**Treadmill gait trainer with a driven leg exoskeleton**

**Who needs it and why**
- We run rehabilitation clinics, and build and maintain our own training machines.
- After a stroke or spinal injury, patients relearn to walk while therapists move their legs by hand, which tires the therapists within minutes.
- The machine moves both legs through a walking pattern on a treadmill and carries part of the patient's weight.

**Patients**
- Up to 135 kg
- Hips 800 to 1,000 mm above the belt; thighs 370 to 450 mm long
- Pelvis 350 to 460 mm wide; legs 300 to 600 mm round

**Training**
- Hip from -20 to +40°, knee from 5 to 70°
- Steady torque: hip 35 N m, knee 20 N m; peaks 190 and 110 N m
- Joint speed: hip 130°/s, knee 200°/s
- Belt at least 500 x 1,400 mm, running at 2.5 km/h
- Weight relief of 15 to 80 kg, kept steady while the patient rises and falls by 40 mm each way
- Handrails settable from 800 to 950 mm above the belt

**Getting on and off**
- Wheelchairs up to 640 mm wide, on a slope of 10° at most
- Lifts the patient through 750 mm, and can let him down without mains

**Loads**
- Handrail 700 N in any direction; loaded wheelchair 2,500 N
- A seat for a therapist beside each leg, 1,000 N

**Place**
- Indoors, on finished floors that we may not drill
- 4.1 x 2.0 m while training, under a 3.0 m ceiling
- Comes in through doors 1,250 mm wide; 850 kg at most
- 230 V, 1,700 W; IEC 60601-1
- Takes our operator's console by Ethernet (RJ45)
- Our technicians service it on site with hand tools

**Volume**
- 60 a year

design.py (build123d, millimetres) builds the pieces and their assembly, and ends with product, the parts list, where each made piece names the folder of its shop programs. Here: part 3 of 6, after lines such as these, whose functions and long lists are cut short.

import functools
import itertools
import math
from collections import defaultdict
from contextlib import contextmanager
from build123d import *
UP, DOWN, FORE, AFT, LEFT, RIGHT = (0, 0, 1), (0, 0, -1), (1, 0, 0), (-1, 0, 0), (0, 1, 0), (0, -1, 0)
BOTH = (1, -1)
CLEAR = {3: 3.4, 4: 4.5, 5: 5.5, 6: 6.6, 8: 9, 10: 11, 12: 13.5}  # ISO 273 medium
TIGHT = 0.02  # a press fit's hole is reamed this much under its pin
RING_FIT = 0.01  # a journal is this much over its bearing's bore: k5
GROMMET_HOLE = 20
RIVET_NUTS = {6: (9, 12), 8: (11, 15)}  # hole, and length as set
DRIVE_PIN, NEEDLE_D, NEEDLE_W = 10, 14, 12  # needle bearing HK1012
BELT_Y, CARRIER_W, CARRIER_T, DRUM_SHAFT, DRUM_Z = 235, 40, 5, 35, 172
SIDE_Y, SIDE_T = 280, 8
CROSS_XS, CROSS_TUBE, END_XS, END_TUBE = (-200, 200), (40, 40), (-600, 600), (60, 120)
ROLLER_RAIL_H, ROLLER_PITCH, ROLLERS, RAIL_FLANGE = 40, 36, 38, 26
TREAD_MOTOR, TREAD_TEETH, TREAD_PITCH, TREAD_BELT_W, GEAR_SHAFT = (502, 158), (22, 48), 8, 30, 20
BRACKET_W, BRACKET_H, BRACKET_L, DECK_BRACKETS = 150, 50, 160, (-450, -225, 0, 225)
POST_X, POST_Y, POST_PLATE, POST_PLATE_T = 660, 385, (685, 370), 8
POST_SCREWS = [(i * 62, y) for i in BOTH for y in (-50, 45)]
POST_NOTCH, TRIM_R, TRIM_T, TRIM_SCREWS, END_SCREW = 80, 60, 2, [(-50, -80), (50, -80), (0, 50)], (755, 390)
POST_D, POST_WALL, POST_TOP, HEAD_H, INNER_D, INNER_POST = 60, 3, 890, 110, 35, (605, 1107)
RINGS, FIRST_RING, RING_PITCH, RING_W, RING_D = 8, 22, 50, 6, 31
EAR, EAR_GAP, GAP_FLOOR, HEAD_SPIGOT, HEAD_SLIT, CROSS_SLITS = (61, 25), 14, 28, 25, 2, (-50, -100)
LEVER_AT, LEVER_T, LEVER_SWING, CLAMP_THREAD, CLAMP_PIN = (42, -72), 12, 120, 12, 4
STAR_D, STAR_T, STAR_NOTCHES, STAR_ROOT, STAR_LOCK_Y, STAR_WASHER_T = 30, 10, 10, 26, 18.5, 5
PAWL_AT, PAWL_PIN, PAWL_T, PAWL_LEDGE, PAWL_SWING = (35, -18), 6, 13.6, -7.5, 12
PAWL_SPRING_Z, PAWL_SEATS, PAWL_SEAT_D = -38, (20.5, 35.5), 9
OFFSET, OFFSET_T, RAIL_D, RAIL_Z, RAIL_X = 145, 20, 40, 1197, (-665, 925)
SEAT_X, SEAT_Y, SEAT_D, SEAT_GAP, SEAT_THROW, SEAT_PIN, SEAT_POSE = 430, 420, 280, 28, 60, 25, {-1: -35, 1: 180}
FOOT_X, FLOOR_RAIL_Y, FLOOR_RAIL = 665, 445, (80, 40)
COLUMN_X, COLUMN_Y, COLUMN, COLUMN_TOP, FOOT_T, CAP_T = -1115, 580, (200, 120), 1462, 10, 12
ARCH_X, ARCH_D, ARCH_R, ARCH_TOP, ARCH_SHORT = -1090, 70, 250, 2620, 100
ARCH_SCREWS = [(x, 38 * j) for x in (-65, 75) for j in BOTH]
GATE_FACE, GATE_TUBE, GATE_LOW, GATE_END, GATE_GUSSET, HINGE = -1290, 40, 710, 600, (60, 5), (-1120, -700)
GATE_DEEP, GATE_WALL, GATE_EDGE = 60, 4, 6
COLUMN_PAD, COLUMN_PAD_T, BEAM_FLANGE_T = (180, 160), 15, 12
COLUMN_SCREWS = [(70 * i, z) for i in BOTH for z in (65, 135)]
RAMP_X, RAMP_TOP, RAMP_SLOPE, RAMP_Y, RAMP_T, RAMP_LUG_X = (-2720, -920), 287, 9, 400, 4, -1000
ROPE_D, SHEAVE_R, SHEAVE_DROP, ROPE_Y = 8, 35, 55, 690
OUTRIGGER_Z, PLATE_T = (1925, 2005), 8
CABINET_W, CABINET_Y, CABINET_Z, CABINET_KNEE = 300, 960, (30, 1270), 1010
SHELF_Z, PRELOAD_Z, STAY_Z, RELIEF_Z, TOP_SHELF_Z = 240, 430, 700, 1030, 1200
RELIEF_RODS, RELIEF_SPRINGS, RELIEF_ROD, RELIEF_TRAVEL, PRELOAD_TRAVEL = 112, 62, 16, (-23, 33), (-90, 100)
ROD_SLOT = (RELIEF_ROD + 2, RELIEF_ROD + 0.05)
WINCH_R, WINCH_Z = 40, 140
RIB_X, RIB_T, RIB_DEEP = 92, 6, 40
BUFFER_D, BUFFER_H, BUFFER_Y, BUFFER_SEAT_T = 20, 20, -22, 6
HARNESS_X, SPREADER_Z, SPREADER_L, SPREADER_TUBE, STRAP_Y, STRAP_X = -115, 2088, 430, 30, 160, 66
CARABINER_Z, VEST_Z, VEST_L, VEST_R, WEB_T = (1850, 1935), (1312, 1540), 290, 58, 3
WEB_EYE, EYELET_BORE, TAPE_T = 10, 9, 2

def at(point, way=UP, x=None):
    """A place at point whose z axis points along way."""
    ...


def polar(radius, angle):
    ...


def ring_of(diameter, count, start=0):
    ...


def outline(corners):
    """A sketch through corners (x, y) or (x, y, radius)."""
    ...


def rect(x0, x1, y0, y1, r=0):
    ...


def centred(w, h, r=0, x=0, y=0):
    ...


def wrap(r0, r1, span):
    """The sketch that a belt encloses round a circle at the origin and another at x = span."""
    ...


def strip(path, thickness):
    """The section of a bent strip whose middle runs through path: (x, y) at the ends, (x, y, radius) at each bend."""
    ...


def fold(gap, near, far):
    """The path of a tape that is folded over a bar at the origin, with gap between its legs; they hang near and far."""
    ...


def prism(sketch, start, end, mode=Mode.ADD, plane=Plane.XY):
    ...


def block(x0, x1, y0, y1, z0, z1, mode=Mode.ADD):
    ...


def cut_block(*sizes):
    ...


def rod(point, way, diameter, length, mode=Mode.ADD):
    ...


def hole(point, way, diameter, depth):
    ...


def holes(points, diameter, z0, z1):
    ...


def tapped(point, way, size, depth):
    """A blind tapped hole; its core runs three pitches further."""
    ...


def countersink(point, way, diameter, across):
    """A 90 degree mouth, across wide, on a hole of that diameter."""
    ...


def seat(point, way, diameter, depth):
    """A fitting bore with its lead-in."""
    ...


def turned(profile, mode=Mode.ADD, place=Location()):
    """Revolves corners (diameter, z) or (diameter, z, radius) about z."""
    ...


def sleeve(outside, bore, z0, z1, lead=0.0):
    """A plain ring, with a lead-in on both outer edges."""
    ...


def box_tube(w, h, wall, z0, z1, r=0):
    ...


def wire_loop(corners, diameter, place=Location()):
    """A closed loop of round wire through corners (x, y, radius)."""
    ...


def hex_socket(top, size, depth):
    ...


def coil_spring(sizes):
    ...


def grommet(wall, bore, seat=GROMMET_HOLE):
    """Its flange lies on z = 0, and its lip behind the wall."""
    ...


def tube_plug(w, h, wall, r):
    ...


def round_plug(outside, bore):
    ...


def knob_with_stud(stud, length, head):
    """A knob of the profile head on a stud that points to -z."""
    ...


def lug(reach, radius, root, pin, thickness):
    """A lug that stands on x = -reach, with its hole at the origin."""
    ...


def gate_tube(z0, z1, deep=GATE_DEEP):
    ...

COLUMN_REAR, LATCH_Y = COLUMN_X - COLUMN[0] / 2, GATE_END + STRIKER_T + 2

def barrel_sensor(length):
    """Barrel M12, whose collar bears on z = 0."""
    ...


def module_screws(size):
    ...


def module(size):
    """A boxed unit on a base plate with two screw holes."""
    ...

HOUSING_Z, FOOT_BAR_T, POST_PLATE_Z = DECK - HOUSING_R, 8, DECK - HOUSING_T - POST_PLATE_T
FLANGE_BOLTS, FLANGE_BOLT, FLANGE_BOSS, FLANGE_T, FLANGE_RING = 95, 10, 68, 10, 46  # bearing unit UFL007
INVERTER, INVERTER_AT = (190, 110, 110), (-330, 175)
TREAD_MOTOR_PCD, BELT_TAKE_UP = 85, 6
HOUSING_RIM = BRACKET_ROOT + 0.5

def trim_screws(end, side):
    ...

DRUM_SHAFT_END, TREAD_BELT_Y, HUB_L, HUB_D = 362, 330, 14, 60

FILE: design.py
def make_flange_bearing():
    with BuildPart() as flange:
        for side in BOTH:
            prism(Rot(0, 0, 90 * side) * wrap(FLANGE_BOSS / 2 + 1, 13.5, FLANGE_BOLTS / 2), 0, FLANGE_T)
        rod((0, 0, 0), UP, FLANGE_BOSS, 20)
        holes([(0, 0)], FLANGE_RING + 0.1, 0, 20)
        holes([(0, k * FLANGE_BOLTS / 2) for k in BOTH], CLEAR[FLANGE_BOLT], 0, FLANGE_T)
    return flange.part


def make_flange_bearing_ring():
    with BuildPart() as ring:
        sleeve(FLANGE_RING, DRUM_SHAFT - RING_FIT, 1, 24)
    return ring.part


def make_treadmill_motor():
    with BuildPart() as motor:
        turned([(0, -330), (112, -330, 8), (118, -290), (118, -110), (104, -110), (104, 0), (50, 0), (50, 4), (GEAR_SHAFT + 0.1, 4), (GEAR_SHAFT + 0.1, -60), (0, -60)])
        holes(ring_of(TREAD_MOTOR_PCD, 4, 45), 8, -14, 0)
    return motor.part


def make_treadmill_motor_shaft():
    tip = TREAD_BELT_Y - SIDE_Y + TREAD_BELT_W / 2 + 1
    with BuildPart() as shaft:
        rod((0, 0, -59.8), UP, GEAR_SHAFT, tip + 59.8)
        prism(rect(-3, 3, tip - 34, tip - 2, 2.9), -12.5, -6.5, plane=Plane.YZ)  # parallel key DIN 6885, 6 x 6
    return shaft.part


def make_inverter():
    return module(INVERTER)


def make_roller_rail():
    """A flanged channel with an unbroken row of ball-bearing rollers, so that each slat lies on one or two."""
    end = ROLLER_PITCH * (ROLLERS - 1) / 2 + 17
    with BuildPart() as rail:
        block(-end, end, -RAIL_FLANGE - 8, RAIL_FLANGE + 8, 0, 3)
        block(-end, end, -18, 18, 0, 30)
        cut_block(-end, end, -15, 15, 3, 30)
        with Locations(*[at((ROLLER_PITCH * (k - (ROLLERS - 1) / 2), 0, ROLLER_RAIL_H - 16), LEFT) for k in range(ROLLERS)]):
            Cylinder(16, 30)
        holes([(x, side * RAIL_FLANGE) for x in CROSS_XS + END_XS for side in BOTH], CLEAR[6], 0, 3)
    return rail.part


def make_post_plate():
    """It lies under the housing, which is screwed to it; it is tapped for either end of the treadmill."""
    x0, y0 = POST_PLATE
    with BuildPart() as plate:
        prism(centred(170, 164, 16), 0, POST_PLATE_T)
        holes(POST_SCREWS, CLEAR[8], 0, POST_PLATE_T)
        for x, y in POST_SCREWS:
            countersink((x, y, POST_PLATE_T), DOWN, CLEAR[8], 17.92)
        for end in BOTH:
            holes([(end * (END_SCREW[0] - x0), END_SCREW[1] - y0)], 8, 0, POST_PLATE_T)
            holes([(end * (x - x0), y - y0) for x, y in trim_screws(1, 1)], 4, 0, POST_PLATE_T)
    return plate.part


def make_post_trim():
    """It covers the housing's notch."""
    edge = HOUSING_RIM - POST_Y
    with BuildPart() as trim:
        prism(outline([(-TRIM_R, edge, 2), (TRIM_R, edge, 2), (TRIM_R, TRIM_R, TRIM_R), (-TRIM_R, TRIM_R, TRIM_R)]), 0, TRIM_T)
        holes([(0, 0)], POST_NOTCH - 2, 0, TRIM_T)
        holes(TRIM_SCREWS, CLEAR[4], 0, TRIM_T)
    return trim.part


POST_FOOT_H, POST_BORE = 25, POST_D - 2 * POST_WALL
POST_TUBE = (POST_PLATE_Z + POST_PLATE_T + POST_FOOT_H, POST_TOP - HEAD_H)
HEAD_SCREW_AT, POST_STOP_T = -HEAD_H - HEAD_SPIGOT / 2, 10


def make_post_foot():
    with BuildPart() as foot:
        turned([(44, 0), (74, 0), (74, POST_FOOT_H - 7), (64, POST_FOOT_H), (POST_BORE - 0.2, POST_FOOT_H), (POST_BORE - 0.2, 69), (POST_BORE - 2.2, 70), (44, 70)])
    return foot.part


def make_post_tube():
    with BuildPart() as tube:
        sleeve(POST_D, POST_BORE, *POST_TUBE)
        hole((-POST_D / 2, 0, POST_TOP + HEAD_SCREW_AT), FORE, CLEAR[6], POST_D)
    return tube.part


SAW_D, SAW_AT = 125, (58, 40)  # each cross slit is sawn from both sides
STAR_FLOOR = EAR[1] - STAR_T
SPINDLE_HEAD, SPINDLE_THREAD, SPINDLE_WAY = STAR_FLOOR + STAR_WASHER_T, STAR_T + 4, CLAMP_THREAD + 0.2
PAWL_SPRING = {"wire": 0.8, "outer": 8, "active_coils": 5, "free_length": 20, "fitted_length": PAWL_SEATS[1] - PAWL_SEATS[0]}

def make_post_head():
    """Two screws hold its spigot in the post. Between its cross slits it is a collar that grips the inner post; above them it carries the pawl."""
    (reach, half), (x, z), foot, low, gap = EAR, LEVER_AT, -HEAD_H - HEAD_SPIGOT, CROSS_SLITS[1], EAR_GAP / 2
    with BuildPart() as head:
        with BuildSketch() as plan:
            Circle(POST_D / 2)
            add(rect(0, reach, -half, half))
            fillet([v for v in plan.vertices() if 10 < v.X < POST_D / 2], 9.5)
        extrude(amount=low)
        prism(outline([(-POST_D, 0), (-POST_D, low), (reach, low, 18), (reach, -62, 60), (51, -12, 12), (20, 0)]), -POST_D, POST_D, Mode.INTERSECT, Plane.XZ)
        rod((0, 0, low), DOWN, POST_D, HEAD_H + low)
        rod((0, 0, -HEAD_H), DOWN, POST_BORE - 0.2, HEAD_SPIGOT)
        seat((0, 0, 0), DOWN, INNER_D + 0.05, -foot)
        cut_block(GAP_FLOOR, reach, -gap, gap, foot, 0)
        cut_block(0, reach, -gap, gap, PAWL_LEDGE, 0)
        cut_block(0, reach, -HEAD_SLIT / 2, HEAD_SLIT / 2, foot, 0)
        for top in CROSS_SLITS:
            holes([(SAW_AT[0], side * SAW_AT[1]) for side in BOTH], SAW_D, top - HEAD_SLIT, top)
        for side in BOTH:
            hole((x, side * STAR_FLOOR, z), (0, side, 0), STAR_D + 0.4, STAR_T)
            hole((x, side * STAR_LOCK_Y, low), UP, 5, z - low)
        for (u, v), d in ((LEVER_AT, SPINDLE_WAY), (PAWL_AT, PAWL_PIN - TIGHT)):
            hole((u, half, v), RIGHT, d, 2 * half)
        hole((PAWL_SEATS[0], 0, PAWL_SPRING_Z), FORE, PAWL_SEAT_D, GAP_FLOOR - PAWL_SEATS[0])
        hole((0, POST_D / 2, HEAD_SCREW_AT), RIGHT, 6, POST_D)
    return head.part


def make_post_lever():
    """Pushed down with 80 N, it screws the collar shut with 5 kN, and the collar holds 3 kN along the post. The thread locks itself."""
    hub = 13
    with BuildPart() as lever:
        prism(outline([(-hub, hub, hub), (-hub, -12, 20), (8, -54, 12), (8, -154, 8), (-10, -164, 3), (-6, -173, 3), (20, -160, 14), (20, -50, 20), (hub, -38, 20), (hub, hub, hub)]), -LEVER_T / 2, LEVER_T / 2)
        holes([(0, 0)], CLAMP_THREAD + 0.03, -LEVER_T / 2, LEVER_T / 2)
        hole((hub + 1, 0, 0), AFT, CLAMP_PIN - TIGHT, 2 * hub + 2)
    return lever.part


def make_clamp_spindle():
    """Drawn from the lever's pin; its tip is threaded M12."""
    d, end = CLAMP_THREAD, EAR[1]
    with BuildPart() as spindle:
        turned([(0, -end), (d - 2, -end), (d, 1 - end), (d, SPINDLE_HEAD), (18, SPINDLE_HEAD), (18, end - 0.5), (17, end), (0, end)])
        hole((d, 0, 0), AFT, CLAMP_PIN + 0.02, 2 * d)
    return spindle.part


def star(bore, thickness):
    """A set screw bears in one of its notches, and keeps it in its seat and from turning."""
    with BuildPart() as part:
        rod((0, 0, 0), UP, STAR_D, thickness)
        for k in range(STAR_NOTCHES):
            prism(Rot(0, 0, 360 * k / STAR_NOTCHES) * rect(STAR_ROOT / 2, STAR_D, -2.7, 2.7, 0.5), 0, thickness, Mode.SUBTRACT)
        holes([(0, 0)], bore, 0, thickness)
    return part.part


def make_star_nut():
    """Turned on by a notch, it takes up wear."""
    return star(CLAMP_THREAD, STAR_T)


def make_star_washer():
    """The spindle's head turns on it, greased, and not on the collar."""
    return star(CLAMP_THREAD + 0.3, STAR_WASHER_T)


def make_post_pawl():
    """Its nose lies on the head's ledge and in a ring of the inner post, and carries the rail if the collar is open.
    A thumb on its tail draws it out, once the rail is lifted off it."""
    (x, z), tip, top = PAWL_AT, RING_D / 2 + 0.1, PAWL_LEDGE + 2.5
    heel = Vector(PAWL_AT) + Vector(GAP_FLOOR - x, -29).rotate(Axis.Z, PAWL_SWING)
    with BuildPart() as pawl:
        prism(outline([(tip, PAWL_LEDGE), (x - 3.5, PAWL_LEDGE, 2.6), (GAP_FLOOR + 0.5, z, 6), (heel.X, heel.Y), (62, heel.Y, 4), (51, -12, 12), (23, -1, 2), (19, top, 3), (tip, top)]), -PAWL_T / 2, PAWL_T / 2)
        holes([PAWL_AT], PAWL_PIN + 0.1, -PAWL_T / 2, PAWL_T / 2)
        hole((PAWL_SEATS[1], PAWL_SPRING_Z, 0), AFT, PAWL_SEAT_D, 10)
    return pawl.part


def make_pawl_spring():
    return coil_spring(PAWL_SPRING)


def post_rings():
    return [(RING_D, -z - RING_W / 2, RING_W / 2 - z) for z in range(FIRST_RING, FIRST_RING + RINGS * RING_PITCH, RING_PITCH)]


def make_inner_post():
    length = INNER_POST[1] - INNER_POST[0]
    with BuildPart() as post:
        sleeve(INNER_D, 0, -length, 0, 1)
        for root, z0, z1 in post_rings():
            turned([(root, z0), (INNER_D, z0), (INNER_D, z1), (root, z1)], Mode.SUBTRACT)
        hole((0, 0, 0), DOWN, 4, 6)  # for the lathe's centre
        tapped((0, 0, -length), UP, 8, 20)
    return post.part


def make_post_stop():
    """It guides the inner post's foot in the tube, so that the head bears no moment, and keeps it from being drawn out."""
    with BuildPart() as washer:
        sleeve(POST_BORE - 0.4, CLEAR[8], -POST_STOP_T, 0, 1)
    return washer.part


def make_offset_arm():
    with BuildPart() as arm:
        prism(rect(-18, OFFSET + 18, -18, 18, 18), 0, OFFSET_T)
        holes([(OFFSET, 0)], CLEAR[8], 0, OFFSET_T)
    return arm.part


RAIL_SEAT = RAIL_Z - RAIL_D / 2
RAIL_BLOCK_H, RAIL_SCREWS = RAIL_SEAT - 4 - INNER_POST[1] - OFFSET_T, (-40, 40)


def make_rail_block():
    with BuildPart() as part:
        prism(centred(30, 30), 0, RAIL_BLOCK_H)
        tapped((0, 0, 0), UP, 8, 18)
    return part.part


def make_rail_plate():
    with BuildPart() as plate:
        prism(centred(104, 38, 8), 0, 4)
        holes([(x, 0) for x in RAIL_SCREWS], CLEAR[6], 0, 4)
    return plate.part


def make_handrail():
    with BuildPart() as rail:
        sleeve(RAIL_D, RAIL_D - 6, *RAIL_X)
        for end in BOTH:
            for x in RAIL_SCREWS:
                hole((0, 0, end * POST_X + OFFSET + x), RIGHT, RIVET_NUTS[6][0], RAIL_D)
    return rail.part


def make_rail_plug():
    return round_plug(RAIL_D, RAIL_D - 6)


def make_rail_loop():
    """Hook-and-loop strap that ties a hand to the rail."""
    with BuildPart() as loop:
        sleeve(RAIL_D + 6, RAIL_D, -14, 14)
    return loop.part


def make_stop_base():
    with BuildPart() as base:
        prism(centred(80, 80, 6), 26, 50)
        rod((-12, 0, 0), FORE, RAIL_D + 8, 24)
        block(-12, 12, -10, 10, 18, 27)
        hole((-12, 0, 0), FORE, RAIL_D, 24)
        rod((40, 18, 40), FORE, 17, 22)
    return base.part


def make_stop_box():
    with BuildPart() as box:
        prism(centred(80, 80, 6), 50, 70)
        prism(centred(64, 64, 14), 70, 80)
        hole((0, 0, 80), DOWN, 22, 20)
    return box.part


def make_stop_button():
    with BuildPart() as button:
        turned([(0, 62), (22, 62), (22, 85), (82, 85, 2), (78, 124, 34), (0, 124)])
    return button.part


def make_seat():
    """Its pivot is off centre, so that it swings toward the belt or away."""
    with BuildPart() as part:
        turned([(0, 0), (SEAT_D, 0, 8), (SEAT_D, 48, 18), (0, 52)], place=Pos(SEAT_THROW, 0, 0))
        sleeve(SEAT_PIN - 0.2, 0, -SEAT_GAP - BRACKET_H - 6, 1, 1)
    return part.part


def make_seat_stub():
    with BuildPart() as stub:
        sleeve(60, SEAT_PIN + 0.2, 0, SEAT_GAP, 1)
    return stub.part


RAMP_L, RAMP_TONGUE, TONGUE_W = 1800, 120, 640  # the tongue ends 3 mm from the slats' edges, where they run in, and lies 1 mm above the housings' ends
RAMP_TUBE, RAMP_TUBES, RAMP_RIBS = 30, range(25, 1501, 295), (-265, -90, 90, 265)
BEAM_W = 100


def make_ramp_cheek():
    rear, front = RAMP_X[0] - 15, RAMP_X[1] + 5
    top = lambda x: RAMP_TOP + 50 + (x - RAMP_X[1]) * math.tan(math.radians(RAMP_SLOPE))
    with BuildPart() as cheek:
        prism(outline([(rear, 0), (front, 0), (front, top(front), 60), (rear, top(rear), 25)]), 0, RAMP_T)
        cut_block(COLUMN_X - BEAM_W / 2 - 2, COLUMN_X + BEAM_W / 2 + 2, 0, FLOOR_RAIL[1], 0, RAMP_T)
        prism(centred(40, 50, 19, COLUMN_REAR - 90), 0, RAMP_T, Mode.SUBTRACT)  # the trunk cable passes here
    return cheek.part


def ramp_outline(inset):
    y, tongue = RAMP_Y - inset, TONGUE_W / 2 - inset
    return outline([(inset - RAMP_L, -y), (-inset, -y), (-inset, -tongue, 5), (RAMP_TONGUE - inset, -tongue, 5), (RAMP_TONGUE - inset, tongue, 5), (-inset, tongue, 5), (-inset, y), (inset - RAMP_L, y)])


def make_ramp_deck():
    with BuildPart() as deck:
        prism(ramp_outline(0), -RAMP_T, 0)
    return deck.part


TREAD_EDGE, NOSING_T, MAT_T, CHEQUER_PITCH, CHEQUER = 10, 4, 3, 64, (48, 11)


def make_ramp_tread():
    """Chequer matting; its studs are drawn as plain bars."""
    columns, rows = int(RAMP_L / CHEQUER_PITCH) - 1, int(2 * RAMP_Y / CHEQUER_PITCH) - 1
    cells = [(i, j) for i in range(columns + 2) for j in range(rows) if i < columns or abs(j - rows // 2) * CHEQUER_PITCH < TONGUE_W / 2 - CHEQUER_PITCH / 2]
    with BuildPart() as tread:
        prism(ramp_outline(TREAD_EDGE), 0, MAT_T)
        with Locations(*[Pos((i + 1) * CHEQUER_PITCH - RAMP_L, (j - rows // 2) * CHEQUER_PITCH, MAT_T) * Rot(0, 0, 90 * ((i + j) % 2)) for i, j in cells]):
            Box(*CHEQUER, 2)
    return tread.part


def make_ramp_nosing():
    with BuildPart() as nosing:
        block(RAMP_TONGUE - TREAD_EDGE, RAMP_TONGUE, 5 - TONGUE_W / 2, TONGUE_W / 2 - 5, 0, NOSING_T)
    return nosing.part


def make_ramp_lug():
    with BuildPart() as part:
        prism(outline([(-30, RAMP_Y + RAMP_T), (30, RAMP_Y + RAMP_T), (30, FLOOR_RAIL_Y + 20, 10), (-30, FLOOR_RAIL_Y + 20, 10)]), 0, 6)
        holes([(0, FLOOR_RAIL_Y)], CLEAR[8], 0, 6)
    return part.part


def make_ramp_tube():
    with BuildPart() as tube:
        box_tube(RAMP_TUBE, RAMP_TUBE, 2, -RAMP_Y, RAMP_Y, 4)
    return tube.part


def make_ramp_rib():
    """It carries the tongue."""
    root, tip = RAMP_TUBE / 2 - RAMP_TUBES[0], RAMP_TONGUE - 40
    with BuildPart() as rib:
        prism(outline([(root, -RAMP_T), (root, -30), (root + 20, -30, 20), (tip, -RAMP_T - 5), (tip, -RAMP_T)]), -3, 3)
    return rib.part


# ---------------------------------------------------------------- base, columns and arch

COLUMN_OUT = COLUMN_Y + COLUMN[1] / 2
BACK_T, BACK_SCREWS = 4, [(x, z) for x in (-55, 55) for z in (50, 1120)]
CORD_LEAD_AT = (-50, 1240)


FOOT_SCREWS = [end * FOOT_X + 22 * k for end in BOTH for k in BOTH]


def make_floor_rail():
    with BuildPart() as rail:
        box_tube(*FLOOR_RAIL, 4, COLUMN_X + BEAM_W / 2, FOOT_X + 80, 6)
        for x in (RAMP_LUG_X, *FOOT_SCREWS):
            hole((0, FLOOR_RAIL[1] / 2, x), RIGHT, RIVET_NUTS[8][0], 4)
    return rail.part


def make_floor_plug():
    return tube_plug(*FLOOR_RAIL, 4, 6)


COLUMN_IN = COLUMN_Y - COLUMN[1] / 2
BEAM_HALF = COLUMN_IN - COLUMN_PAD_T - BEAM_FLANGE_T


def make_cross_beam():
    """It is as high as the floor rails and lies level with them, so that all four of their walls are welded."""
    with BuildPart() as beam:
        box_tube(BEAM_W, FLOOR_RAIL[1], 4, -BEAM_HALF, BEAM_HALF, 6)
    return beam.part


def column_joint(low, thickness, bolt):
    """The columns come off the floor frame, so that each passes a door."""
    half, top = COLUMN_PAD[0] / 2, COLUMN_PAD[1]
    with BuildPart() as plate:
        prism(outline([(-half, low), (half, low), (half, top, 10), (-half, top, 10)]), 0, thickness)
        holes(COLUMN_SCREWS, bolt, 0, thickness)
    return plate.part


def make_beam_flange():
    return column_joint(0, BEAM_FLANGE_T, CLEAR[12])


def make_column_pad():
    return column_joint(FOOT_T, COLUMN_PAD_T, 12)


def make_column_foot():
    with BuildPart() as foot:
        prism(centred(480, COLUMN[1] + 2 * COLUMN_PAD_T, 30), 0, FOOT_T)
    return foot.part


def column(openings):
    with BuildPart() as part:
        box_tube(*COLUMN, 4, FOOT_T, COLUMN_TOP, 10)
        for (x, z), d in openings:
            hole((ARCH_X - COLUMN_X + x, COLUMN[1] / 2, z), RIGHT, d, 4)
    return part.part


def make_right_column():
    return column([])


def make_left_column():
    return column([(CORD_LEAD_AT, GROMMET_HOLE), *[(point, RIVET_NUTS[8][0]) for point in BACK_SCREWS]])


def column_lid(bolt):
    with BuildPart() as plate:
        prism(centred(*COLUMN, 10), 0, CAP_T)
        holes(ARCH_SCREWS, bolt, 0, CAP_T)
        holes([(ARCH_X - COLUMN_X, 0)], 20, 0, CAP_T)
    return plate.part


def make_column_cap():
    return column_lid(10)


def make_arch_flange():
    return column_lid(CLEAR[10])


ARCH_FOOT, ARCH_WALL = COLUMN_TOP + 2 * CAP_T, 4
ARCH_RUN = math.hypot(HARNESS_X - ARCH_X, COLUMN_Y) - ARCH_SHORT
CORD_ARM_AT, CORD_REACH, CORD_SWITCH_H, CORD_END = (475, 0, ARCH_TOP - ARCH_FOOT), 305, 55, 1000
CORD_ARM_END = CORD_REACH + 25


def make_arch_tube():
    rise = ARCH_TOP - ARCH_FOOT
    with BuildPart() as tube:
        with BuildLine(Plane.XZ) as path:
            FilletPolyline((0, 0), (0, rise), (ARCH_RUN, rise), radius=ARCH_R)
        with BuildSketch():
            Circle(ARCH_D / 2)
            Circle(ARCH_D / 2 - ARCH_WALL, mode=Mode.SUBTRACT)
        sweep(path=path.line)
        hole(CORD_ARM_AT, LEFT, GROMMET_HOLE / 2, ARCH_D)
    return tube.part


def make_arch_grommet():
    return grommet(ARCH_WALL + 1, 5, GROMMET_HOLE / 2)


def make_cord_arm():
    """It hangs the lowering cord outside the handrail, and beyond all that the lift and the gate sweep; the switch's lead runs through it."""
    with BuildPart() as arm:
        gate_tube(0, CORD_ARM_END, GATE_TUBE)
        hole((0, -GATE_TUBE, 0), LEFT, ARCH_D, 2 * GATE_TUBE)  # it butts on the side of the arch, above the rope
        hole((-GATE_TUBE / 2, 0, CORD_REACH), FORE, 12, GATE_WALL)
    return arm.part


def make_cord_switch():
    """While its cord is pulled, the battery lets the patient down; its lead leaves through its neck."""
    with BuildPart() as switch:
        turned([(0, -8), (12, -8), (12, 0), (30, 0, 3), (30, CORD_SWITCH_H - 10, 6), (8, CORD_SWITCH_H), (0, CORD_SWITCH_H)])
    return switch.part


def make_arch_plug():
    return round_plug(ARCH_D, ARCH_D - 2 * ARCH_WALL)


def make_head_plate():
    with BuildPart() as plate:
        prism(outline([(30, -60, 25), (30, 60, 25), (-230, 200, 25), (-270, 130, 25), (-270, -130, 25), (-230, -200, 25)]), 0, PLATE_T)
    return plate.part


def make_outrigger_plate():
    with BuildPart() as plate:
        prism(rect(-52, 62, -48, ROPE_Y + 4 * SHEAVE_R + 25 - COLUMN_Y, 20), 0, PLATE_T)
        holes([(0, 0)], ARCH_D + 0.2, 0, PLATE_T)
        holes([(0, ROPE_Y - COLUMN_Y)], 16, 0, PLATE_T)
    return plate.part


def make_outrigger_web():
    with BuildPart() as web:
        prism(centred(215, OUTRIGGER_Z[1] - OUTRIGGER_Z[0] - PLATE_T), 0, 4)
    return web.part


TOP_SHEAVE_Z, TOP_BEAM = ARCH_TOP - ARCH_D / 2 - PLATE_T - SHEAVE_DROP, (-60, 390)


def make_top_gusset():
    """It sits on the bend of the left arch tube, drawn about the bend's centre."""
    r = ARCH_R + ARCH_D / 2
    with BuildPart() as gusset:
        prism(rect(-230, -60, 150, r), -5, 5)
        holes([(0, 0)], 2 * r, -5, 5)
    return gusset.part


def make_top_plate():
    """It ties the top beam to the arch and its gusset."""
    with BuildPart() as plate:
        prism(rect(*TOP_BEAM, -25, 1.5 * ARCH_D, 15), 0, 6)
    return plate.part


def make_top_beam():
    """It lies along the left arch tube, and the top sheave hangs under it: 135 kg bend it with 25 MPa."""
    with BuildPart() as beam:
        box_tube(ARCH_D, ARCH_D, 4, *TOP_BEAM, 8)
    return beam.part


def make_sheave_table():
    with BuildPart() as table:
        prism(centred(56, 44, 4), 0, PLATE_T)
    return table.part


SHEAVE_W, CHEEK_T, AXLE_D, AXLE_L = 21, 5, 12, 32


def make_sheave_cheek():
    with BuildPart() as cheek:
        prism(outline([(-25, SHEAVE_DROP), (-54, 0, 70), (0, -62, 10), (54, 0, 70), (25, SHEAVE_DROP)]), 0, CHEEK_T)
        holes([(0, 0)], AXLE_D + 0.4, 0, CHEEK_T)
    return cheek.part


def make_sheave():
    half, root, rim = SHEAVE_W / 2, 2 * SHEAVE_R - ROPE_D, 2 * SHEAVE_R + 10
    with BuildPart() as sheave:
        turned([(AXLE_D + 0.05, -half), (rim, -half), (rim, -7), (root, -4.5, 4), (root, 4.5, 4), (rim, 7), (rim, half), (AXLE_D + 0.05, half)])
    return sheave.part


def make_sheave_axle():
    """Shoulder screw ISO 7379, 12 x 32 with M10."""
    with BuildPart() as axle:
        turned([(0, -AXLE_L - 16), (9, -AXLE_L - 16), (10, -AXLE_L - 15.5), (10, -AXLE_L), (AXLE_D, -AXLE_L), (AXLE_D, 0), (18, 0), (18, 9, 1), (0, 9)])
        hex_socket(9, 6, 5)
    return axle.part


# ---------------------------------------------------------------- weight support
# Drawn about the line of the preload spindle, with the floor at z = 0.

SUPPORT_Y = ROPE_Y + SHEAVE_R
BACK_Y = COLUMN_OUT - SUPPORT_Y
WINCH_Y = 3 * SHEAVE_R + WINCH_R
BACK_HALF = CABINET_W / 2 - BACK_T / 2
BACK_PATH = [(-BACK_HALF, BACK_Y + 50), (-BACK_HALF, BACK_Y + BACK_T / 2, 8), (BACK_HALF, BACK_Y + BACK_T / 2, 8), (BACK_HALF, BACK_Y + 50)]
HOOD_T, HOOD_SCREWS = 1.5, [(BACK_Y + 28, z) for z in (120, 480, 840, 1150)]
HOOD_Y = CABINET_Y - SUPPORT_Y
HOOD_PATH = [(HOOD_Y - 90, CABINET_Z[1]), (HOOD_Y, CABINET_KNEE, 2.25), (HOOD_Y, CABINET_Z[0])]
DOOR_EDGE, DOOR_HINGE, DOOR_HINGE_ZS, CLEAT, DOOR_SCREWS = BACK_Y + 36, (CABINET_W / 2 + HOOD_T + 5, BACK_Y + 30), (180, 1120), 12, (120, 560, 940)
ROPE_FALLS = (-SHEAVE_R, SHEAVE_R, 3 * SHEAVE_R)
SHELF_T, PANEL_Y, PANEL_T = 10, 124, 4
VENT_ZS, VENTS, VENT_PITCH = (300, 530, 700, 860), 8, 14
INLET, INLET_AT, BREAKER, BREAKER_AT, MODE_SWITCH, MODE_AT = (33, 25), (195, 455), (44, 22), (195, 500), (22, 22), (130, 1030)
TRUNK_AT, HOOD_EARTH, DOOR_EARTH, PANEL_EARTHS = (170, 655), (210, 660), (45, 680), [(-110, 438), (-110, 605), (100, 605)]
DATA_AT, CONSOLE_AT, GATE_LEAD_AT, LATCH_LEAD_AT, LAMP_AT = (150, 830), (195, 830), (170, 683), (148, 683), (150, 1110)
SLOPE = Vector(HOOD_PATH[0]) - Vector(*HOOD_PATH[1][:2])
PENDANT_SPOT = at((60, HOOD_Y + 0.6 * SLOPE.X, CABINET_KNEE + 0.6 * SLOPE.Y), (0, SLOPE.Y, -SLOPE.X), AFT) * Pos(0, 0, HOOD_T / 2)
RELIEF_LEADS, RELIEF_LEAD_Y, RELIEF_BLOCK_SCREWS = [(136, 5), (126, 5), (116, 8), (106, 5), (97, 4)], 222, [(112, 188), (124, 188)]
ELECTRICS = {"Isolating transformer": ((200, 150, 88), 345), "Power supply": ((230, 127, 41), 520), "Safety relay": ((110, 100, 80), 670), "Winch controller": ((160, 100, 45), 810),
             "Brake chopper": ((130, 60, 40), 915), "Lowering battery": ((180, 80, 66), 1020)}
BRAKING_RELAY, BRAKING_RELAY_AT = (40, 24, 30), (55, 736)
BRAKING_RELAY_SCREWS = [(BRAKING_RELAY_AT[0] + x, BRAKING_RELAY_AT[1]) for x, _ in module_screws(BRAKING_RELAY)]


def make_cabinet_back():
    with BuildPart() as back:
        prism(strip(BACK_PATH, BACK_T), CABINET_Z[0], CABINET_Z[1] - HOOD_T)
        for x, z in BACK_SCREWS:
            hole((x, BACK_Y, z), LEFT, CLEAR[8], BACK_T)
        for y, z in HOOD_SCREWS:
            hole((-CABINET_W / 2, y, z), FORE, 4, BACK_T)
        hole((CORD_LEAD_AT[0], BACK_Y, CORD_LEAD_AT[1]), LEFT, GROMMET_HOLE, BACK_T)
    return back.part


def make_cabinet_hood():
    """With the front it makes the door, which is screwed shut. Drawn from the front: x is outward and y is up."""
    with BuildPart() as hood:
        prism(strip(HOOD_PATH, HOOD_T), -CABINET_W / 2, CABINET_W / 2)
        for z in DOOR_SCREWS:
            hole((HOOD_Y + 1, z, (CLEAT - CABINET_W) / 2), AFT, CLEAR[4], 2)
    return hood.part


def make_cabinet_top():
    """With the rear it stays on the frame, so that the door opens while the rope is rigged and the mains are wired."""
    with BuildPart() as top:
        block(-CABINET_W / 2, CABINET_W / 2 - 0.5, BACK_Y + 1, HOOD_PATH[0][0] - 2, -HOOD_T, 0)
        for y in ROPE_FALLS:
            prism(centred(36, 20, 10, 0, y), -HOOD_T, 0, Mode.SUBTRACT)  # the taut rope runs clear
    return top.part


def make_cabinet_cleat():
    """The door is screwed to it."""
    with BuildPart() as cleat:
        prism(centred(CLEAT, CLEAT), CABINET_Z[0] + 10, CABINET_KNEE - 10)
        for z in DOOR_SCREWS:
            hole((0, CLEAT / 2, z), RIGHT, 4, CLEAT)
    return cleat.part


def make_door_pivot():
    with BuildPart() as pivot:
        turned([(0, -30), (10, -30, 3), (10, 0), (6, 0), (6, 19), (4, 20), (0, 20)])
        block(-5 - HOOD_T, -2, -14, 0, -28, 0)
    return pivot.part


def make_door_knuckle():
    with BuildPart() as knuckle:
        turned([(6.2, 0), (10, 0), (10, 30, 3), (0, 30), (0, 22), (6.2, 22)])
        block(-5, -3.2, 0, 16, 0, 28)
    return knuckle.part


def cabinet_side(edge):
    (ridge, top), (outer, knee, _), (_, low) = HOOD_PATH
    prism(outline([(edge, low), (outer + 1, low), (outer + 1, knee, 3), (ridge + 1, top + 0.5, 3), (edge, top + 0.5)]), 0, HOOD_T)


def make_cabinet_front():
    with BuildPart() as front:
        cabinet_side(DOOR_EDGE)
        holes([DOOR_EARTH], 4, 0, HOOD_T)
        for z, (low, top), step in ((PRELOAD_Z, PRELOAD_TRAVEL, 2 * 5 * 9.81 / RELIEF_RATE), (RELIEF_Z, RELIEF_TRAVEL, 14)):  # each plate's edge is read in a slot; one tick of preload is 5 kg
            prism(rect(-4, 4, z + low - 10, z + top + 20, 3.9), 0, HOOD_T, Mode.SUBTRACT)
            for k in range(int((top - low) / step) + 1):
                prism(centred(10, 1.5, 0, 13, z + low + k * step), 0, HOOD_T, Mode.SUBTRACT)  # ticks are cut through
        for point in (MODE_AT, LAMP_AT):
            prism(centred(*MODE_SWITCH, 1, *point), 0, HOOD_T, Mode.SUBTRACT)
    return front.part


def make_cabinet_rear():
    with BuildPart() as rear:
        cabinet_side(BACK_Y + 1)
        holes(HOOD_SCREWS, CLEAR[4], 0, HOOD_T)
        holes([DATA_AT, GATE_LEAD_AT, LATCH_LEAD_AT], GROMMET_HOLE / 2, 0, HOOD_T)
        prism(centred(*MODE_SWITCH, 1, *CONSOLE_AT), 0, HOOD_T, Mode.SUBTRACT)
        prism(centred(*INLET, 1, *INLET_AT), 0, HOOD_T, Mode.SUBTRACT)  # IEC 60320 C20 inlet
        prism(centred(*BREAKER, 1, *BREAKER_AT), 0, HOOD_T, Mode.SUBTRACT)
        holes([HOOD_EARTH], 4, 0, HOOD_T)
        holes([TRUNK_AT], GROMMET_HOLE, 0, HOOD_T)
        for start, k in itertools.product(VENT_ZS, range(VENTS)):
            prism(centred(90, 7, 3.4, 175, start + VENT_PITCH * k), 0, HOOD_T, Mode.SUBTRACT)
    return rear.part


def snap_in(size, deep):
    """A unit whose flange lies on z = 0, and whose sprung barbs catch behind the cabinet's sheet."""
    w, h = size
    prism(centred(w - 0.1, h - 0.1, 1), -deep, 0)
    prism(centred(w + 7, h + 7, 3), 0, 3)
    prism(outline([(-w / 2 - 0.6, -HOOD_T), (1 - w / 2, -9), (w / 2 - 1, -9), (w / 2 + 0.6, -HOOD_T)]), -3, 3, plane=Plane.XZ)


def make_mains_inlet():
    with BuildPart() as inlet:
        snap_in(INLET, 24)
        prism(centred(28, 20, 2), -14, 3, Mode.SUBTRACT)
    return inlet.part


def make_mains_switch():
    with BuildPart() as switch:
        snap_in(BREAKER, 36)
    return switch.part


def make_mains_rocker():
    with BuildPart() as rocker:
        prism(outline([(-18, 3), (18, 3), (18, 11), (0, 6), (-18, 5)]), -8, 8, plane=Plane.XZ)
    return rocker.part


def make_mode_switch():
    with BuildPart() as switch:
        snap_in(MODE_SWITCH, 30)
    return switch.part


def make_mode_knob():
    """It sets the relief to follow the gait, or to stand still."""
    with BuildPart() as knob:
        turned([(0, 3), (10, 3), (10, 16), (32, 16, 9), (32, 44, 15), (0, 44)])
    return knob.part


def make_ready_lamp():
    with BuildPart() as lamp:
        snap_in(MODE_SWITCH, 20)
        turned([(0, 3), (20, 3), (18, 8, 3), (0, 9)])
    return lamp.part


def make_console_socket():
    """RJ45, for the operator's console."""
    with BuildPart() as socket:
        snap_in(MODE_SWITCH, 30)
        prism(centred(11.9, 8.2), -12, 3, Mode.SUBTRACT)
    return socket.part


def make_cabinet_grommet():
    return grommet(HOOD_T, 12)


def make_lead_grommet():
    return grommet(HOOD_T, 5, GROMMET_HOLE / 2)


def make_pendant():
    """Hand control for the winch, with a magnet in its back."""
    with BuildPart() as pendant:
        prism(centred(56, 180, 8), 0, 22)
        fillet(pendant.edges().group_by(Axis.Z)[-1], 4)
        with Locations((0, 55, 22)), GridLocations(22, 22, 2, 2):
            Box(16, 16, 3)
    return pendant.part


def rod_points():
    return [(side * RELIEF_RODS, 0) for side in BOTH]


def shelf(half, reach):
    prism(outline([(-half, BACK_Y + BACK_T), (half, BACK_Y + BACK_T), (half, reach, 10), (-half, reach, 10)]), 0, SHELF_T)


PRELOAD_MOTOR_SCREWS, SENSOR_AT = [(0, -26), (0, 26)], (42, 0)


def make_lower_shelf():
    with BuildPart() as part:
        shelf(134, HOOD_Y - 30)
        holes(rod_points(), RELIEF_ROD - TIGHT, 0, SHELF_T)
        holes([(0, 0), (-90, 90)], 24, 0, SHELF_T)
        prism(centred(DRUM_W, 24, 12, 0, ROPE_FALLS[2]), 0, SHELF_T, Mode.SUBTRACT)  # the rope walks along its drum
        holes(RELIEF_BLOCK_SCREWS, 4, 0, SHELF_T)
        holes(PRELOAD_MOTOR_SCREWS, CLEAR[6], 0, SHELF_T)
    return part.part


def make_upper_shelf():
    """A bore holds the front rod; the rear one lies in a slot, and takes its distance from the sliding plates."""
    front, rear = rod_points()
    with BuildPart() as part:
        shelf(134, 18)
        holes([front], RELIEF_ROD + 0.02, 0, SHELF_T)
        with BuildSketch(), Locations(rear):
            SlotOverall(*ROD_SLOT)
        extrude(amount=SHELF_T, mode=Mode.SUBTRACT)
        holes([(0, ROPE_FALLS[0])], 20, 0, SHELF_T)
        holes([SENSOR_AT], 12, 0, SHELF_T)
    return part.part


def make_spindle_stay():
    half, root, front = RIB_X - RIB_T / 2, BACK_Y + BACK_T, BACK_Y + BACK_T + RIB_DEEP
    with BuildPart() as part:
        prism(outline([(-half, root), (half, root), (half, front), (30, -28, 8), (30, 30, 10), (-30, 30, 10), (-30, -28, 8), (-half, front)]), 0, SHELF_T)
        holes([(0, 0)], 16 - TIGHT, 0, SHELF_T)
    return part.part


def make_thrust_bush():
    """Flanged bush 10 x 16 x 10; the springs press the spindle's shoulder on its flange."""
    with BuildPart() as bush:
        turned([(10.03, -3), (22, -3), (22, 0), (16.02, 0), (16.02, 6.5), (15, 7), (10.03, 7)])
    return bush.part


def nose_faces(z, travel, room=0):
    """Below and above a sliding plate."""
    return z + travel[0] - room, z + travel[1] + SLIDE_T + room


def make_back_rib():
    """Its four noses stop the preload plate and the relief plate's buffers, and carry the patient when the springs are overcome."""
    root = BACK_Y + BACK_T
    with BuildPart() as rib:
        prism(rect(root, root + RIB_DEEP, SHELF_Z + SHELF_T, TOP_SHELF_Z), -RIB_T / 2, RIB_T / 2)
        for below, above in (nose_faces(PRELOAD_Z, PRELOAD_TRAVEL), nose_faces(RELIEF_Z, RELIEF_TRAVEL, BUFFER_H + BUFFER_SEAT_T)):
            for z in (below - 30, above):
                prism(rect(root + 10, -8, z, z + 30, 3), -RIB_T / 2, RIB_T / 2)
    return rib.part


def make_buffer_seat():
    with BuildPart() as part:
        prism(centred(BUFFER_D + 2, BUFFER_D + 2, 6), 0, BUFFER_SEAT_T)
    return part.part


def make_relief_buffer():
    """A pair stops the drive from its full speed within 4 mm and with 2.5 kN, half the range of its load cell."""
    return knob_with_stud(6, SLIDE_T / 2, [(BUFFER_D, 0), (BUFFER_D, BUFFER_H, 2), (0, BUFFER_H)])


def make_relief_sensor():
    """It looks down on the relief plate."""
    return barrel_sensor(25)


def make_strain_relief():
    with BuildPart() as part:
        prism(rect(90, 144, 180, 231, 3), 0, 12)
        for x, d in RELIEF_LEADS:
            hole((x, RELIEF_LEAD_Y, 0), UP, d, 12)
        holes(RELIEF_BLOCK_SCREWS, CLEAR[4], 0, 12)
    return part.part


def make_relief_rod():
    with BuildPart() as part:
        sleeve(RELIEF_ROD, 0, SHELF_Z, TOP_SHELF_Z + SHELF_T, 1)
    return part.part


SLIDE_T, SLIDE_BUSH = 12, (-14, 26)


def slide_plate():
    prism(centred(2 * RELIEF_RODS + 44, 64, 16), 0, SLIDE_T)
    holes(rod_points(), 22 - TIGHT, 0, SLIDE_T)
    holes([(side * RELIEF_SPRINGS, 0) for side in BOTH], CLEAR[10], 0, SLIDE_T)


def make_relief_plate():
    with BuildPart() as plate:
        slide_plate()
        holes([(side * RIB_X, BUFFER_Y) for side in BOTH], 6, 0, SLIDE_T)
    return plate.part


def make_preload_plate():
    with BuildPart() as plate:
        slide_plate()
        holes([(0, 0)], 24 - TIGHT, 0, SLIDE_T)
    return plate.part


def make_slide_bush():
    with BuildPart() as bush:
        sleeve(22, RELIEF_ROD + 0.06, *SLIDE_BUSH, 0.6)
    return bush.part


LUG_REACH = 26


def make_drive_lug():
    """The pin slides in; a set screw in either edge locks it."""
    with BuildPart() as part:
        add(lug(LUG_REACH, 12, 20, DRIVE_PIN + 0.02 + TIGHT, 6))
        hole((0, -20, 3), LEFT, 4, 40)
    return part.part


HOOK_AT = 34
RELIEF_SPRING = {"wire": 6, "outer": 45, "active_coils": 52, "free_length": 390, "fitted_length": RELIEF_Z - PRELOAD_Z - SLIDE_T - 2 * HOOK_AT}
RELIEF_RATE = 2 * 81500 * RELIEF_SPRING["wire"] ** 4 / (8 * (RELIEF_SPRING["outer"] - RELIEF_SPRING["wire"]) ** 3 * RELIEF_SPRING["active_coils"])  # N/mm of both: 13 to 96 kg of relief


def make_relief_spring():
    return coil_spring(RELIEF_SPRING)


def make_spring_anchor():
    """A spring's hook hangs in its eye."""
    with BuildPart() as anchor:
        sleeve(22, 0, 0, 24, 1)
        prism(outline([(-10, 24), (10, 24), (10, HOOK_AT + 10, 9), (-10, HOOK_AT + 10, 9)]), -4, 4, plane=Plane.YZ)
        hole((-4, 0, HOOK_AT - 1), FORE, 8, 8)
        hole((0, 0, 0), UP, 10, 21)
    return anchor.part


def make_preload_spindle():
    """Its flat slides into the motor's hollow shaft; its shoulders lie between that and the thrust bush."""
    with BuildPart() as spindle:
        turned([(0, SHELF_Z - 28), (10, SHELF_Z - 28), (10, SHELF_Z - 0.45), (16, SHELF_Z - 0.45), (16, STAY_Z - 3.05), (10, STAY_Z - 3.05), (10, STAY_Z + 7), (0, STAY_Z + 7)])
        cut_block(4, 6, -6, 6, SHELF_Z - 28, SHELF_Z - 0.45)
    return spindle.part


def make_preload_nut():
    with BuildPart() as nut:
        turned([(16.1, -16), (23, -16), (24, -15.5), (24, SLIDE_T), (34, SLIDE_T), (34, SLIDE_T + 8), (16.1, SLIDE_T + 8)])
    return nut.part


def make_preload_motor():
    with BuildPart() as motor:
        prism(centred(70, 70, 8), -70, 0)
        rod((0, 0, -70), DOWN, 62, 120)
        hole((0, 0, 0), DOWN, 20.1, 32)
        holes(PRELOAD_MOTOR_SCREWS, 6, -14, 0)
    return motor.part


def make_preload_motor_shaft():
    with BuildPart() as shaft:
        sleeve(20, 10.03, -31.9, -0.5)
        block(4.02, 6, -4, 4, -31.9, -0.5)
    return shaft.part


WINCH_X, WINCH_SCREWS, DRUM_W, WINCH_KEY_TO = -56, ring_of(90, 4, 45), 80, 15.8


def make_winch_plate():
    with BuildPart() as plate:
        prism(outline([(-52, -52, 14), (52, -52, 14), (52, SHELF_Z - WINCH_Z), (-52, SHELF_Z - WINCH_Z)]), 0, 8)
        holes([(0, 0)], 36, 0, 8)
        holes(WINCH_SCREWS, CLEAR[8], 0, 8)
    return plate.part


def make_winch():
    """Worm gear motor with a brake; its motor lies across the shaft."""
    with BuildPart() as winch:
        prism(centred(110, 130, 16, 0, -8), -78, 0)
        rod((-50, -34, -39), AFT, 76, 130)
        hole((0, 0, 0), DOWN, 25.1, 70)
        holes(WINCH_SCREWS, 8, -16, 0)
    return winch.part

def make_winch_shaft():
    with BuildPart() as shaft:
        rod((0, 0, -69.9), UP, 24.98, 69.9 + 18 + DRUM_W)
        prism(rect(-3.96, 3.96, 22, 14 + DRUM_W, 3.5), 8, WINCH_KEY_TO - 0.3, plane=Plane.YZ)  # parallel key DIN 6885, 8 x 7
    return shaft.part


def make_winch_drum():
    core, flange = 2 * WINCH_R - ROPE_D, 2 * WINCH_R + 20
    with BuildPart() as drum:
        turned([(25.02, 0), (flange, 0), (flange, 5), (core, 5), (core, DRUM_W - 5), (flange, DRUM_W - 5), (flange, DRUM_W), (25.02, DRUM_W)])
        cut_block(0, WINCH_KEY_TO, -4, 4, 0, DRUM_W)
        hole((0, 0, DRUM_W / 2), AFT, 8, core)
        hole((0, WINCH_R + 1, DRUM_W), DOWN, ROPE_D + 1, 5)  # the rope's end is knotted behind the flange
    return drum.part


def make_electrics_panel():
    with BuildPart() as panel:
        prism(rect(-132, 132, SHELF_Z + SHELF_T, 880), 0, PANEL_T)
        prism(rect(-110, 110, 860, 1070, 6), 0, PANEL_T)
        holes(PANEL_EARTHS + BRAKING_RELAY_SCREWS, 4, 0, PANEL_T)
        for size, z in ELECTRICS.values():
            holes([(x, z) for x, _ in module_screws(size)], 4, 0, PANEL_T)
    return panel.part


def make_isolating_transformer():
    return module(ELECTRICS["Isolating transformer"][0])


def make_power_supply():
    return module(ELECTRICS["Power supply"][0])


def make_safety_relay():
    return module(ELECTRICS["Safety relay"][0])


def make_winch_controller():
    return module(ELECTRICS["Winch controller"][0])


def make_brake_chopper():
    return module(ELECTRICS["Brake chopper"][0])


def make_braking_relay():
    """Without the 48 V it shorts the relief drive's motor, so that 135 kg draw the relief plate to its buffers at 35 mm/s."""
    return module(BRAKING_RELAY)


def make_lowering_battery():
    return module(ELECTRICS["Lowering battery"][0])


# ---------------------------------------------------------------- harness
# The patient hangs in sewn loops of polyester webbing, 20 and 30 wide, that bear 9 kN or more a layer; each of the four legs carries 370 N.

VEST_BELTS = [VEST_Z[0] + 24 + 60 * k for k in range(4)]
EYE_AT, EYE_RING, EYE_WIRE, SPREADER_PAD, PAD_EDGE = 28, 15, 8, 50, 10
YOKE_T, YOKE_SLOT, YOKE_W, YOKE_LOOP_W, YOKE_LAP, CARABINER_WIRE = 6, 50, 30, 20, (95, 150), 7
YOKE_LEG = Vector(STRAP_X, CARABINER_Z[1] - SPREADER_Z)
YOKE_LEAN, YOKE_GAP = math.degrees(math.atan2(YOKE_LEG.X, -YOKE_LEG.Y)), CARABINER_WIRE + 2 * TAPE_T


def make_spreader():
    with BuildPart() as spreader:
        prism(centred(SPREADER_TUBE, SPREADER_TUBE), 10 - SPREADER_L / 2, SPREADER_L / 2 - 10)
        hole((0, -SPREADER_TUBE / 2, 0), LEFT, 10, SPREADER_TUBE)
    return spreader.part


def pad_section():
    """One half of the foam round the spreader."""
    outer, inner = SPREADER_PAD / 2, SPREADER_TUBE / 2
    return outline([(outer, 0), (outer, outer, PAD_EDGE), (-outer, outer, PAD_EDGE), (-outer, 0), (-inner, 0), (-inner, inner), (inner, inner), (inner, 0)])


def make_spreader_pad():
    """Two of them are glued on between the yoke plates."""
    with BuildPart() as pad:
        prism(pad_section(), YOKE_T / 2 - STRAP_Y, STRAP_Y - YOKE_T / 2)
        hole((0, 0, 0), LEFT, 24, SPREADER_PAD)
    return pad.part


def make_spreader_end_pad():
    with BuildPart() as pad:
        box_tube(SPREADER_PAD, SPREADER_PAD, (SPREADER_PAD - SPREADER_TUBE) / 2, STRAP_Y + YOKE_T / 2, SPREADER_L / 2, PAD_EDGE)
    return pad.part


def make_eye_bolt():
    with BuildPart() as bolt:
        add(knob_with_stud(10, 17, [(22, 0), (16, 13), (0, 13)]))
        with Locations(at((0, 0, EYE_AT), FORE)):
            Torus(EYE_RING, EYE_WIRE / 2)
    return bolt.part


def make_yoke_plate():
    """The spreader passes through it, and a yoke strap through each slot, whose edges are tumbled round."""
    half, edge = SPREADER_PAD / 2, YOKE_SLOT + 12
    ears = [tuple(Vector(side * (YOKE_W / 2 + 9), -edge).rotate(Axis.Z, side * YOKE_LEAN))[:2] for side in BOTH]
    with BuildPart() as plate:
        prism(outline([(half, half, PAD_EDGE), (-half, half, PAD_EDGE), (-half, -12, 30), (*ears[1], 8), (0, -edge / math.cos(math.radians(YOKE_LEAN)), 20), (*ears[0], 8), (half, -12, 30)]), -YOKE_T / 2, YOKE_T / 2)
        prism(centred(SPREADER_TUBE + 0.2, SPREADER_TUBE + 0.2), -YOKE_T, YOKE_T, Mode.SUBTRACT)
        for side in BOTH:
            prism(Rot(0, 0, side * YOKE_LEAN) * centred(YOKE_W + 2, 6, 1, 0, 3 - YOKE_SLOT), -YOKE_T, YOKE_T, Mode.SUBTRACT)
    return plate.part


def tape(path, width):
    with BuildPart() as part:
        prism(strip(path, TAPE_T), -width / 2, width / 2)
    return part.part


YOKE_PATH = fold(YOKE_GAP, *2 * [YOKE_LAP[1] - YOKE_SLOT])
YOKE_LOOP_PATH = fold(CARABINER_WIRE, *2 * [YOKE_LEG.length + CARABINER_WIRE / 2 - YOKE_LAP[0]])
SHOULDER_PATH = fold(CARABINER_WIRE, CARABINER_Z[0] - VEST_Z[1] + 90, CARABINER_Z[0] - VEST_Z[1] + 40)


def make_yoke_strap():
    """Folded through the yoke plate; both its ends are box-stitched to the loop that holds the carabiner."""
    return tape(YOKE_PATH, YOKE_W)


def make_yoke_loop():
    return tape(YOKE_LOOP_PATH, YOKE_LOOP_W)


def make_yoke_stay():
    with BuildPart() as stay:
        prism(centred(2 * STRAP_X - 10, 15, 3), 0, TAPE_T)
    return stay.part


def make_carabiner():
    high, bar = CARABINER_Z[1] - CARABINER_Z[0], polar(YOKE_LOOP_W, YOKE_LEAN)
    with BuildPart() as hook:
        wire_loop([(-bar.X, high - bar.Y, 7), (-27, 0, 9), (27, 0, 9), (bar.X, high + bar.Y, 7)], CARABINER_WIRE)
    return hook.part


def make_shoulder_strap():
    """Sewn to the vest over 90 mm, it goes up through the carabiner and back down to its adjuster."""
    return tape(SHOULDER_PATH, YOKE_W)


def make_strap_adjuster():
    """Steel; the pull of the strap jams its middle bar."""
    half = CARABINER_WIRE / 2
    with BuildPart() as adjuster:
        prism(centred(YOKE_W + 10, 26, 5), -half - TAPE_T - 2.5, half + TAPE_T + 2.5)
        prism(centred(YOKE_W, 16, 2), -10, 10, Mode.SUBTRACT)
        cut_block(-YOKE_W / 2, YOKE_W / 2, -13, 13, -half - TAPE_T, half + TAPE_T)
        rod((-YOKE_W / 2, 0, 0), FORE, CARABINER_WIRE, YOKE_W)
    return adjuster.part


VEST_HALF = STRAP_Y - CARABINER_WIRE / 2 - TAPE_T - WEB_T / 2
VEST_PATH = [(VEST_L / 2, 45), (VEST_L / 2, VEST_HALF, VEST_R), (-VEST_L / 2, VEST_HALF, VEST_R), (-VEST_L / 2, -VEST_HALF, VEST_R), (VEST_L / 2, -VEST_HALF, VEST_R), (VEST_L / 2, -45)]
ON_VEST, BELT_TAPE_W, BUCKLE_BAR, BUCKLE_RISE = (WEB_T + TAPE_T) / 2, 38, 25, 4 * TAPE_T


def buckled(x, middle, way, tail):
    """The end of a tape that runs at a constant x, turns round the bar of a buckle that lies at middle, and ends in a tail."""
    crest = middle + way * (BUCKLE_BAR - TAPE_T / 2)
    return [(x, crest, 1.5 * TAPE_T), (x + BUCKLE_RISE, crest, 1.5 * TAPE_T), (x + BUCKLE_RISE, crest + way * tail)]


VEST_BELT_PATH = [(STRAP_X + YOKE_W / 2 + 0.5, VEST_HALF + ON_VEST), (VEST_L / 2 + ON_VEST, VEST_HALF + ON_VEST, VEST_R + ON_VEST), *buckled(VEST_L / 2 + ON_VEST, 0, 1, 68)]


def make_vest():
    with BuildPart() as vest:
        prism(strip(VEST_PATH, WEB_T), *VEST_Z)
    return vest.part


LEG_STRAP_X, LEG_STRAP_Y, LEG_STRAP_TOP, LEG_BUCKLE_Z, CROTCH_Z = VEST_L / 2 - ON_VEST, 76, VEST_Z[0] + 70, 1255, 1085
LEG_STRAP_PATH = [(-LEG_STRAP_X, LEG_STRAP_TOP), (-LEG_STRAP_X, CROTCH_Z, 120), (LEG_STRAP_X, CROTCH_Z, 120), *buckled(LEG_STRAP_X, LEG_BUCKLE_Z, -1, 70)]
LEG_TAB_PATH = [(LEG_STRAP_X, LEG_STRAP_TOP), *buckled(LEG_STRAP_X, LEG_BUCKLE_Z, 1, 30)]


def make_leg_strap():
    """It keeps the patient from sliding out of the vest, and is buckled to its tab in front."""
    return tape(LEG_STRAP_PATH, BELT_TAPE_W)


def make_leg_tab():
    return tape(LEG_TAB_PATH, BELT_TAPE_W)


def make_vest_belt():
    """One from each side; its tail draws the vest tight."""
    return tape(VEST_BELT_PATH, BELT_TAPE_W)


def buckle_half():
    """It lies along x on its tape, which turns round its ladder bar."""
    half = BELT_TAPE_W / 2
    prism(rect(0, BUCKLE_BAR + 13, -half - 6, half + 6, 4), -2, BUCKLE_RISE + 2)
    cut_block(BUCKLE_BAR - 4, BUCKLE_BAR + 13, -half - 0.3, half + 0.3, -2, BUCKLE_RISE + 2)
    prism(rect(BUCKLE_BAR, BUCKLE_BAR + 8, TAPE_T / 2, BUCKLE_RISE - TAPE_T / 2, TAPE_T), -half - 1, half + 1, plane=Plane.XZ)


def make_buckle():
    with BuildPart() as buckle:
        buckle_half()
        cut_block(0, 18, -17, 17, 1, 7)
        for side in BOTH:
            prism(centred(11, 8, 2, 11, side * 24), -2, BUCKLE_RISE + 2, Mode.SUBTRACT)
    return buckle.part


def make_buckle_tongue():
    with BuildPart() as tongue:
        buckle_half()
        block(-17, 0, -16.9, 16.9, 1.1, 6.9)
    return tongue.part


# ---------------------------------------------------------------- assembly
# Every screw and stud of the drives, the legs, the slats and the harness is set with thread locker; it is not listed as a join
# Webbing that is turned round a bar and closed on itself, by stitches, an adjuster or hook and loop, is listed as tied.

places, bodies, joins, order = defaultdict(list), defaultdict(list, frame=[]), [], []
joints, stops, loops, couples, drives, springs, spares, frames = [], [], [], [], [], [], [], {}
bench = {"frame": Location(), "body": "frame", "steps": order}
SIDE = at((0, 0, 0), RIGHT, FORE)  # seen from the right: x forward, y up
SIDES = {"right": 1, "left": -1}


@contextmanager
def on(body=None, frame=None):
    """What is put in here moves with body, and is placed in frame."""
    before = dict(bench)
    bench.update(body=body or before["body"], frame=before["frame"] if frame is None else frame)
    yield
    bench.update(before)


def here(point, frame=None):
    return [round(v, 3) for v in ((bench["frame"] if frame is None else frame) * Pos(Vector(point))).position]


def toward(way, frame=None):
    frame = bench["frame"] if frame is None else frame
    return [round(v, 6) for v in ((frame * Pos(Vector(way))).position - frame.position).normalized()]


def way_in(way, travel, then):
    """From a piece's place outward; then is a second straight move."""
    if then is None:
        return {"from": toward(way), "travel": travel}
    return {"path": [[round(v * length, 3) for v in toward(move)] for move, length in ((way, travel), (then, Vector(then).length))]}


@contextmanager
def group(name, way=UP, travel=100, then=None):
    """Built aside, and put in as one."""
    outer, steps, way = bench["steps"], [], way_in(way, travel, then)
    bench["steps"] = steps
    yield
    bench["steps"] = outer
    outer += [{"group": name, "steps": steps}, {"put": ["@" + name], **way}]


def put(piece, *spots, way=UP, travel=60, then=None, body=None, **fast):
    """One step of the assembly. Further words name a join and the copies that it is made to, or say how a band goes in."""
    names, step = [], way_in(way, travel, then)
    for spot in spots or [Location()]:
        places[piece].append(bench["frame"] * spot)
        names.append(f"{piece}-{len(places[piece])}")
    bodies[body or bench["body"]] += names
    if "in_place" in fast:
        step = {"in_place": fast.pop("in_place")}
    for kind, others in fast.items():
        joins.extend([name, other, kind] for name in names for other in ([others] if isinstance(others, str) else others))
    bench["steps"].append({"put": names, **step})
    return names if len(names) > 1 else names[0]


def together(count=2):
    """The last steps are one: the parts of a bought unit."""
    steps = bench["steps"]
    steps[-count:] = [{**steps[-count], "put": [name for step in steps[-count:] for name in step["put"]]}]


def screws(kind, size, length, points, way=UP, then=None):
    """Their heads bear on points and look along way."""
    return put(f"{kind} screw M{size}x{length}", *[at(p, way) for p in points], way=way, travel=length + 5, then=then)


def pin(size, length, middle, way, *pressed, reach=5):
    return put(f"Pin {size}x{length}", at(Vector(middle) - Vector(way) * length / 2, way), way=way, travel=length + reach, press=list(pressed))


def locked_pin(length, middle, axis, aside, way, size=4, long=10, reach=5):
    """A drive's pin slides in, and a set screw that looks along way locks it; aside leads from the pin's middle to the screw's cheek."""
    pin(DRIVE_PIN, length, middle, axis, reach=reach)
    put(f"Set screw M{size}x{long}", at(Vector(middle) + Vector(aside) + Vector(way) * (DRIVE_PIN / 2 + long), way), way=way, travel=long + 20)


def rivet_nuts(size, points, tube, way=UP):
    return put(f"Rivet nut M{size}", *[at(p, way) for p in points], way=way, travel=20, crimp=tube)
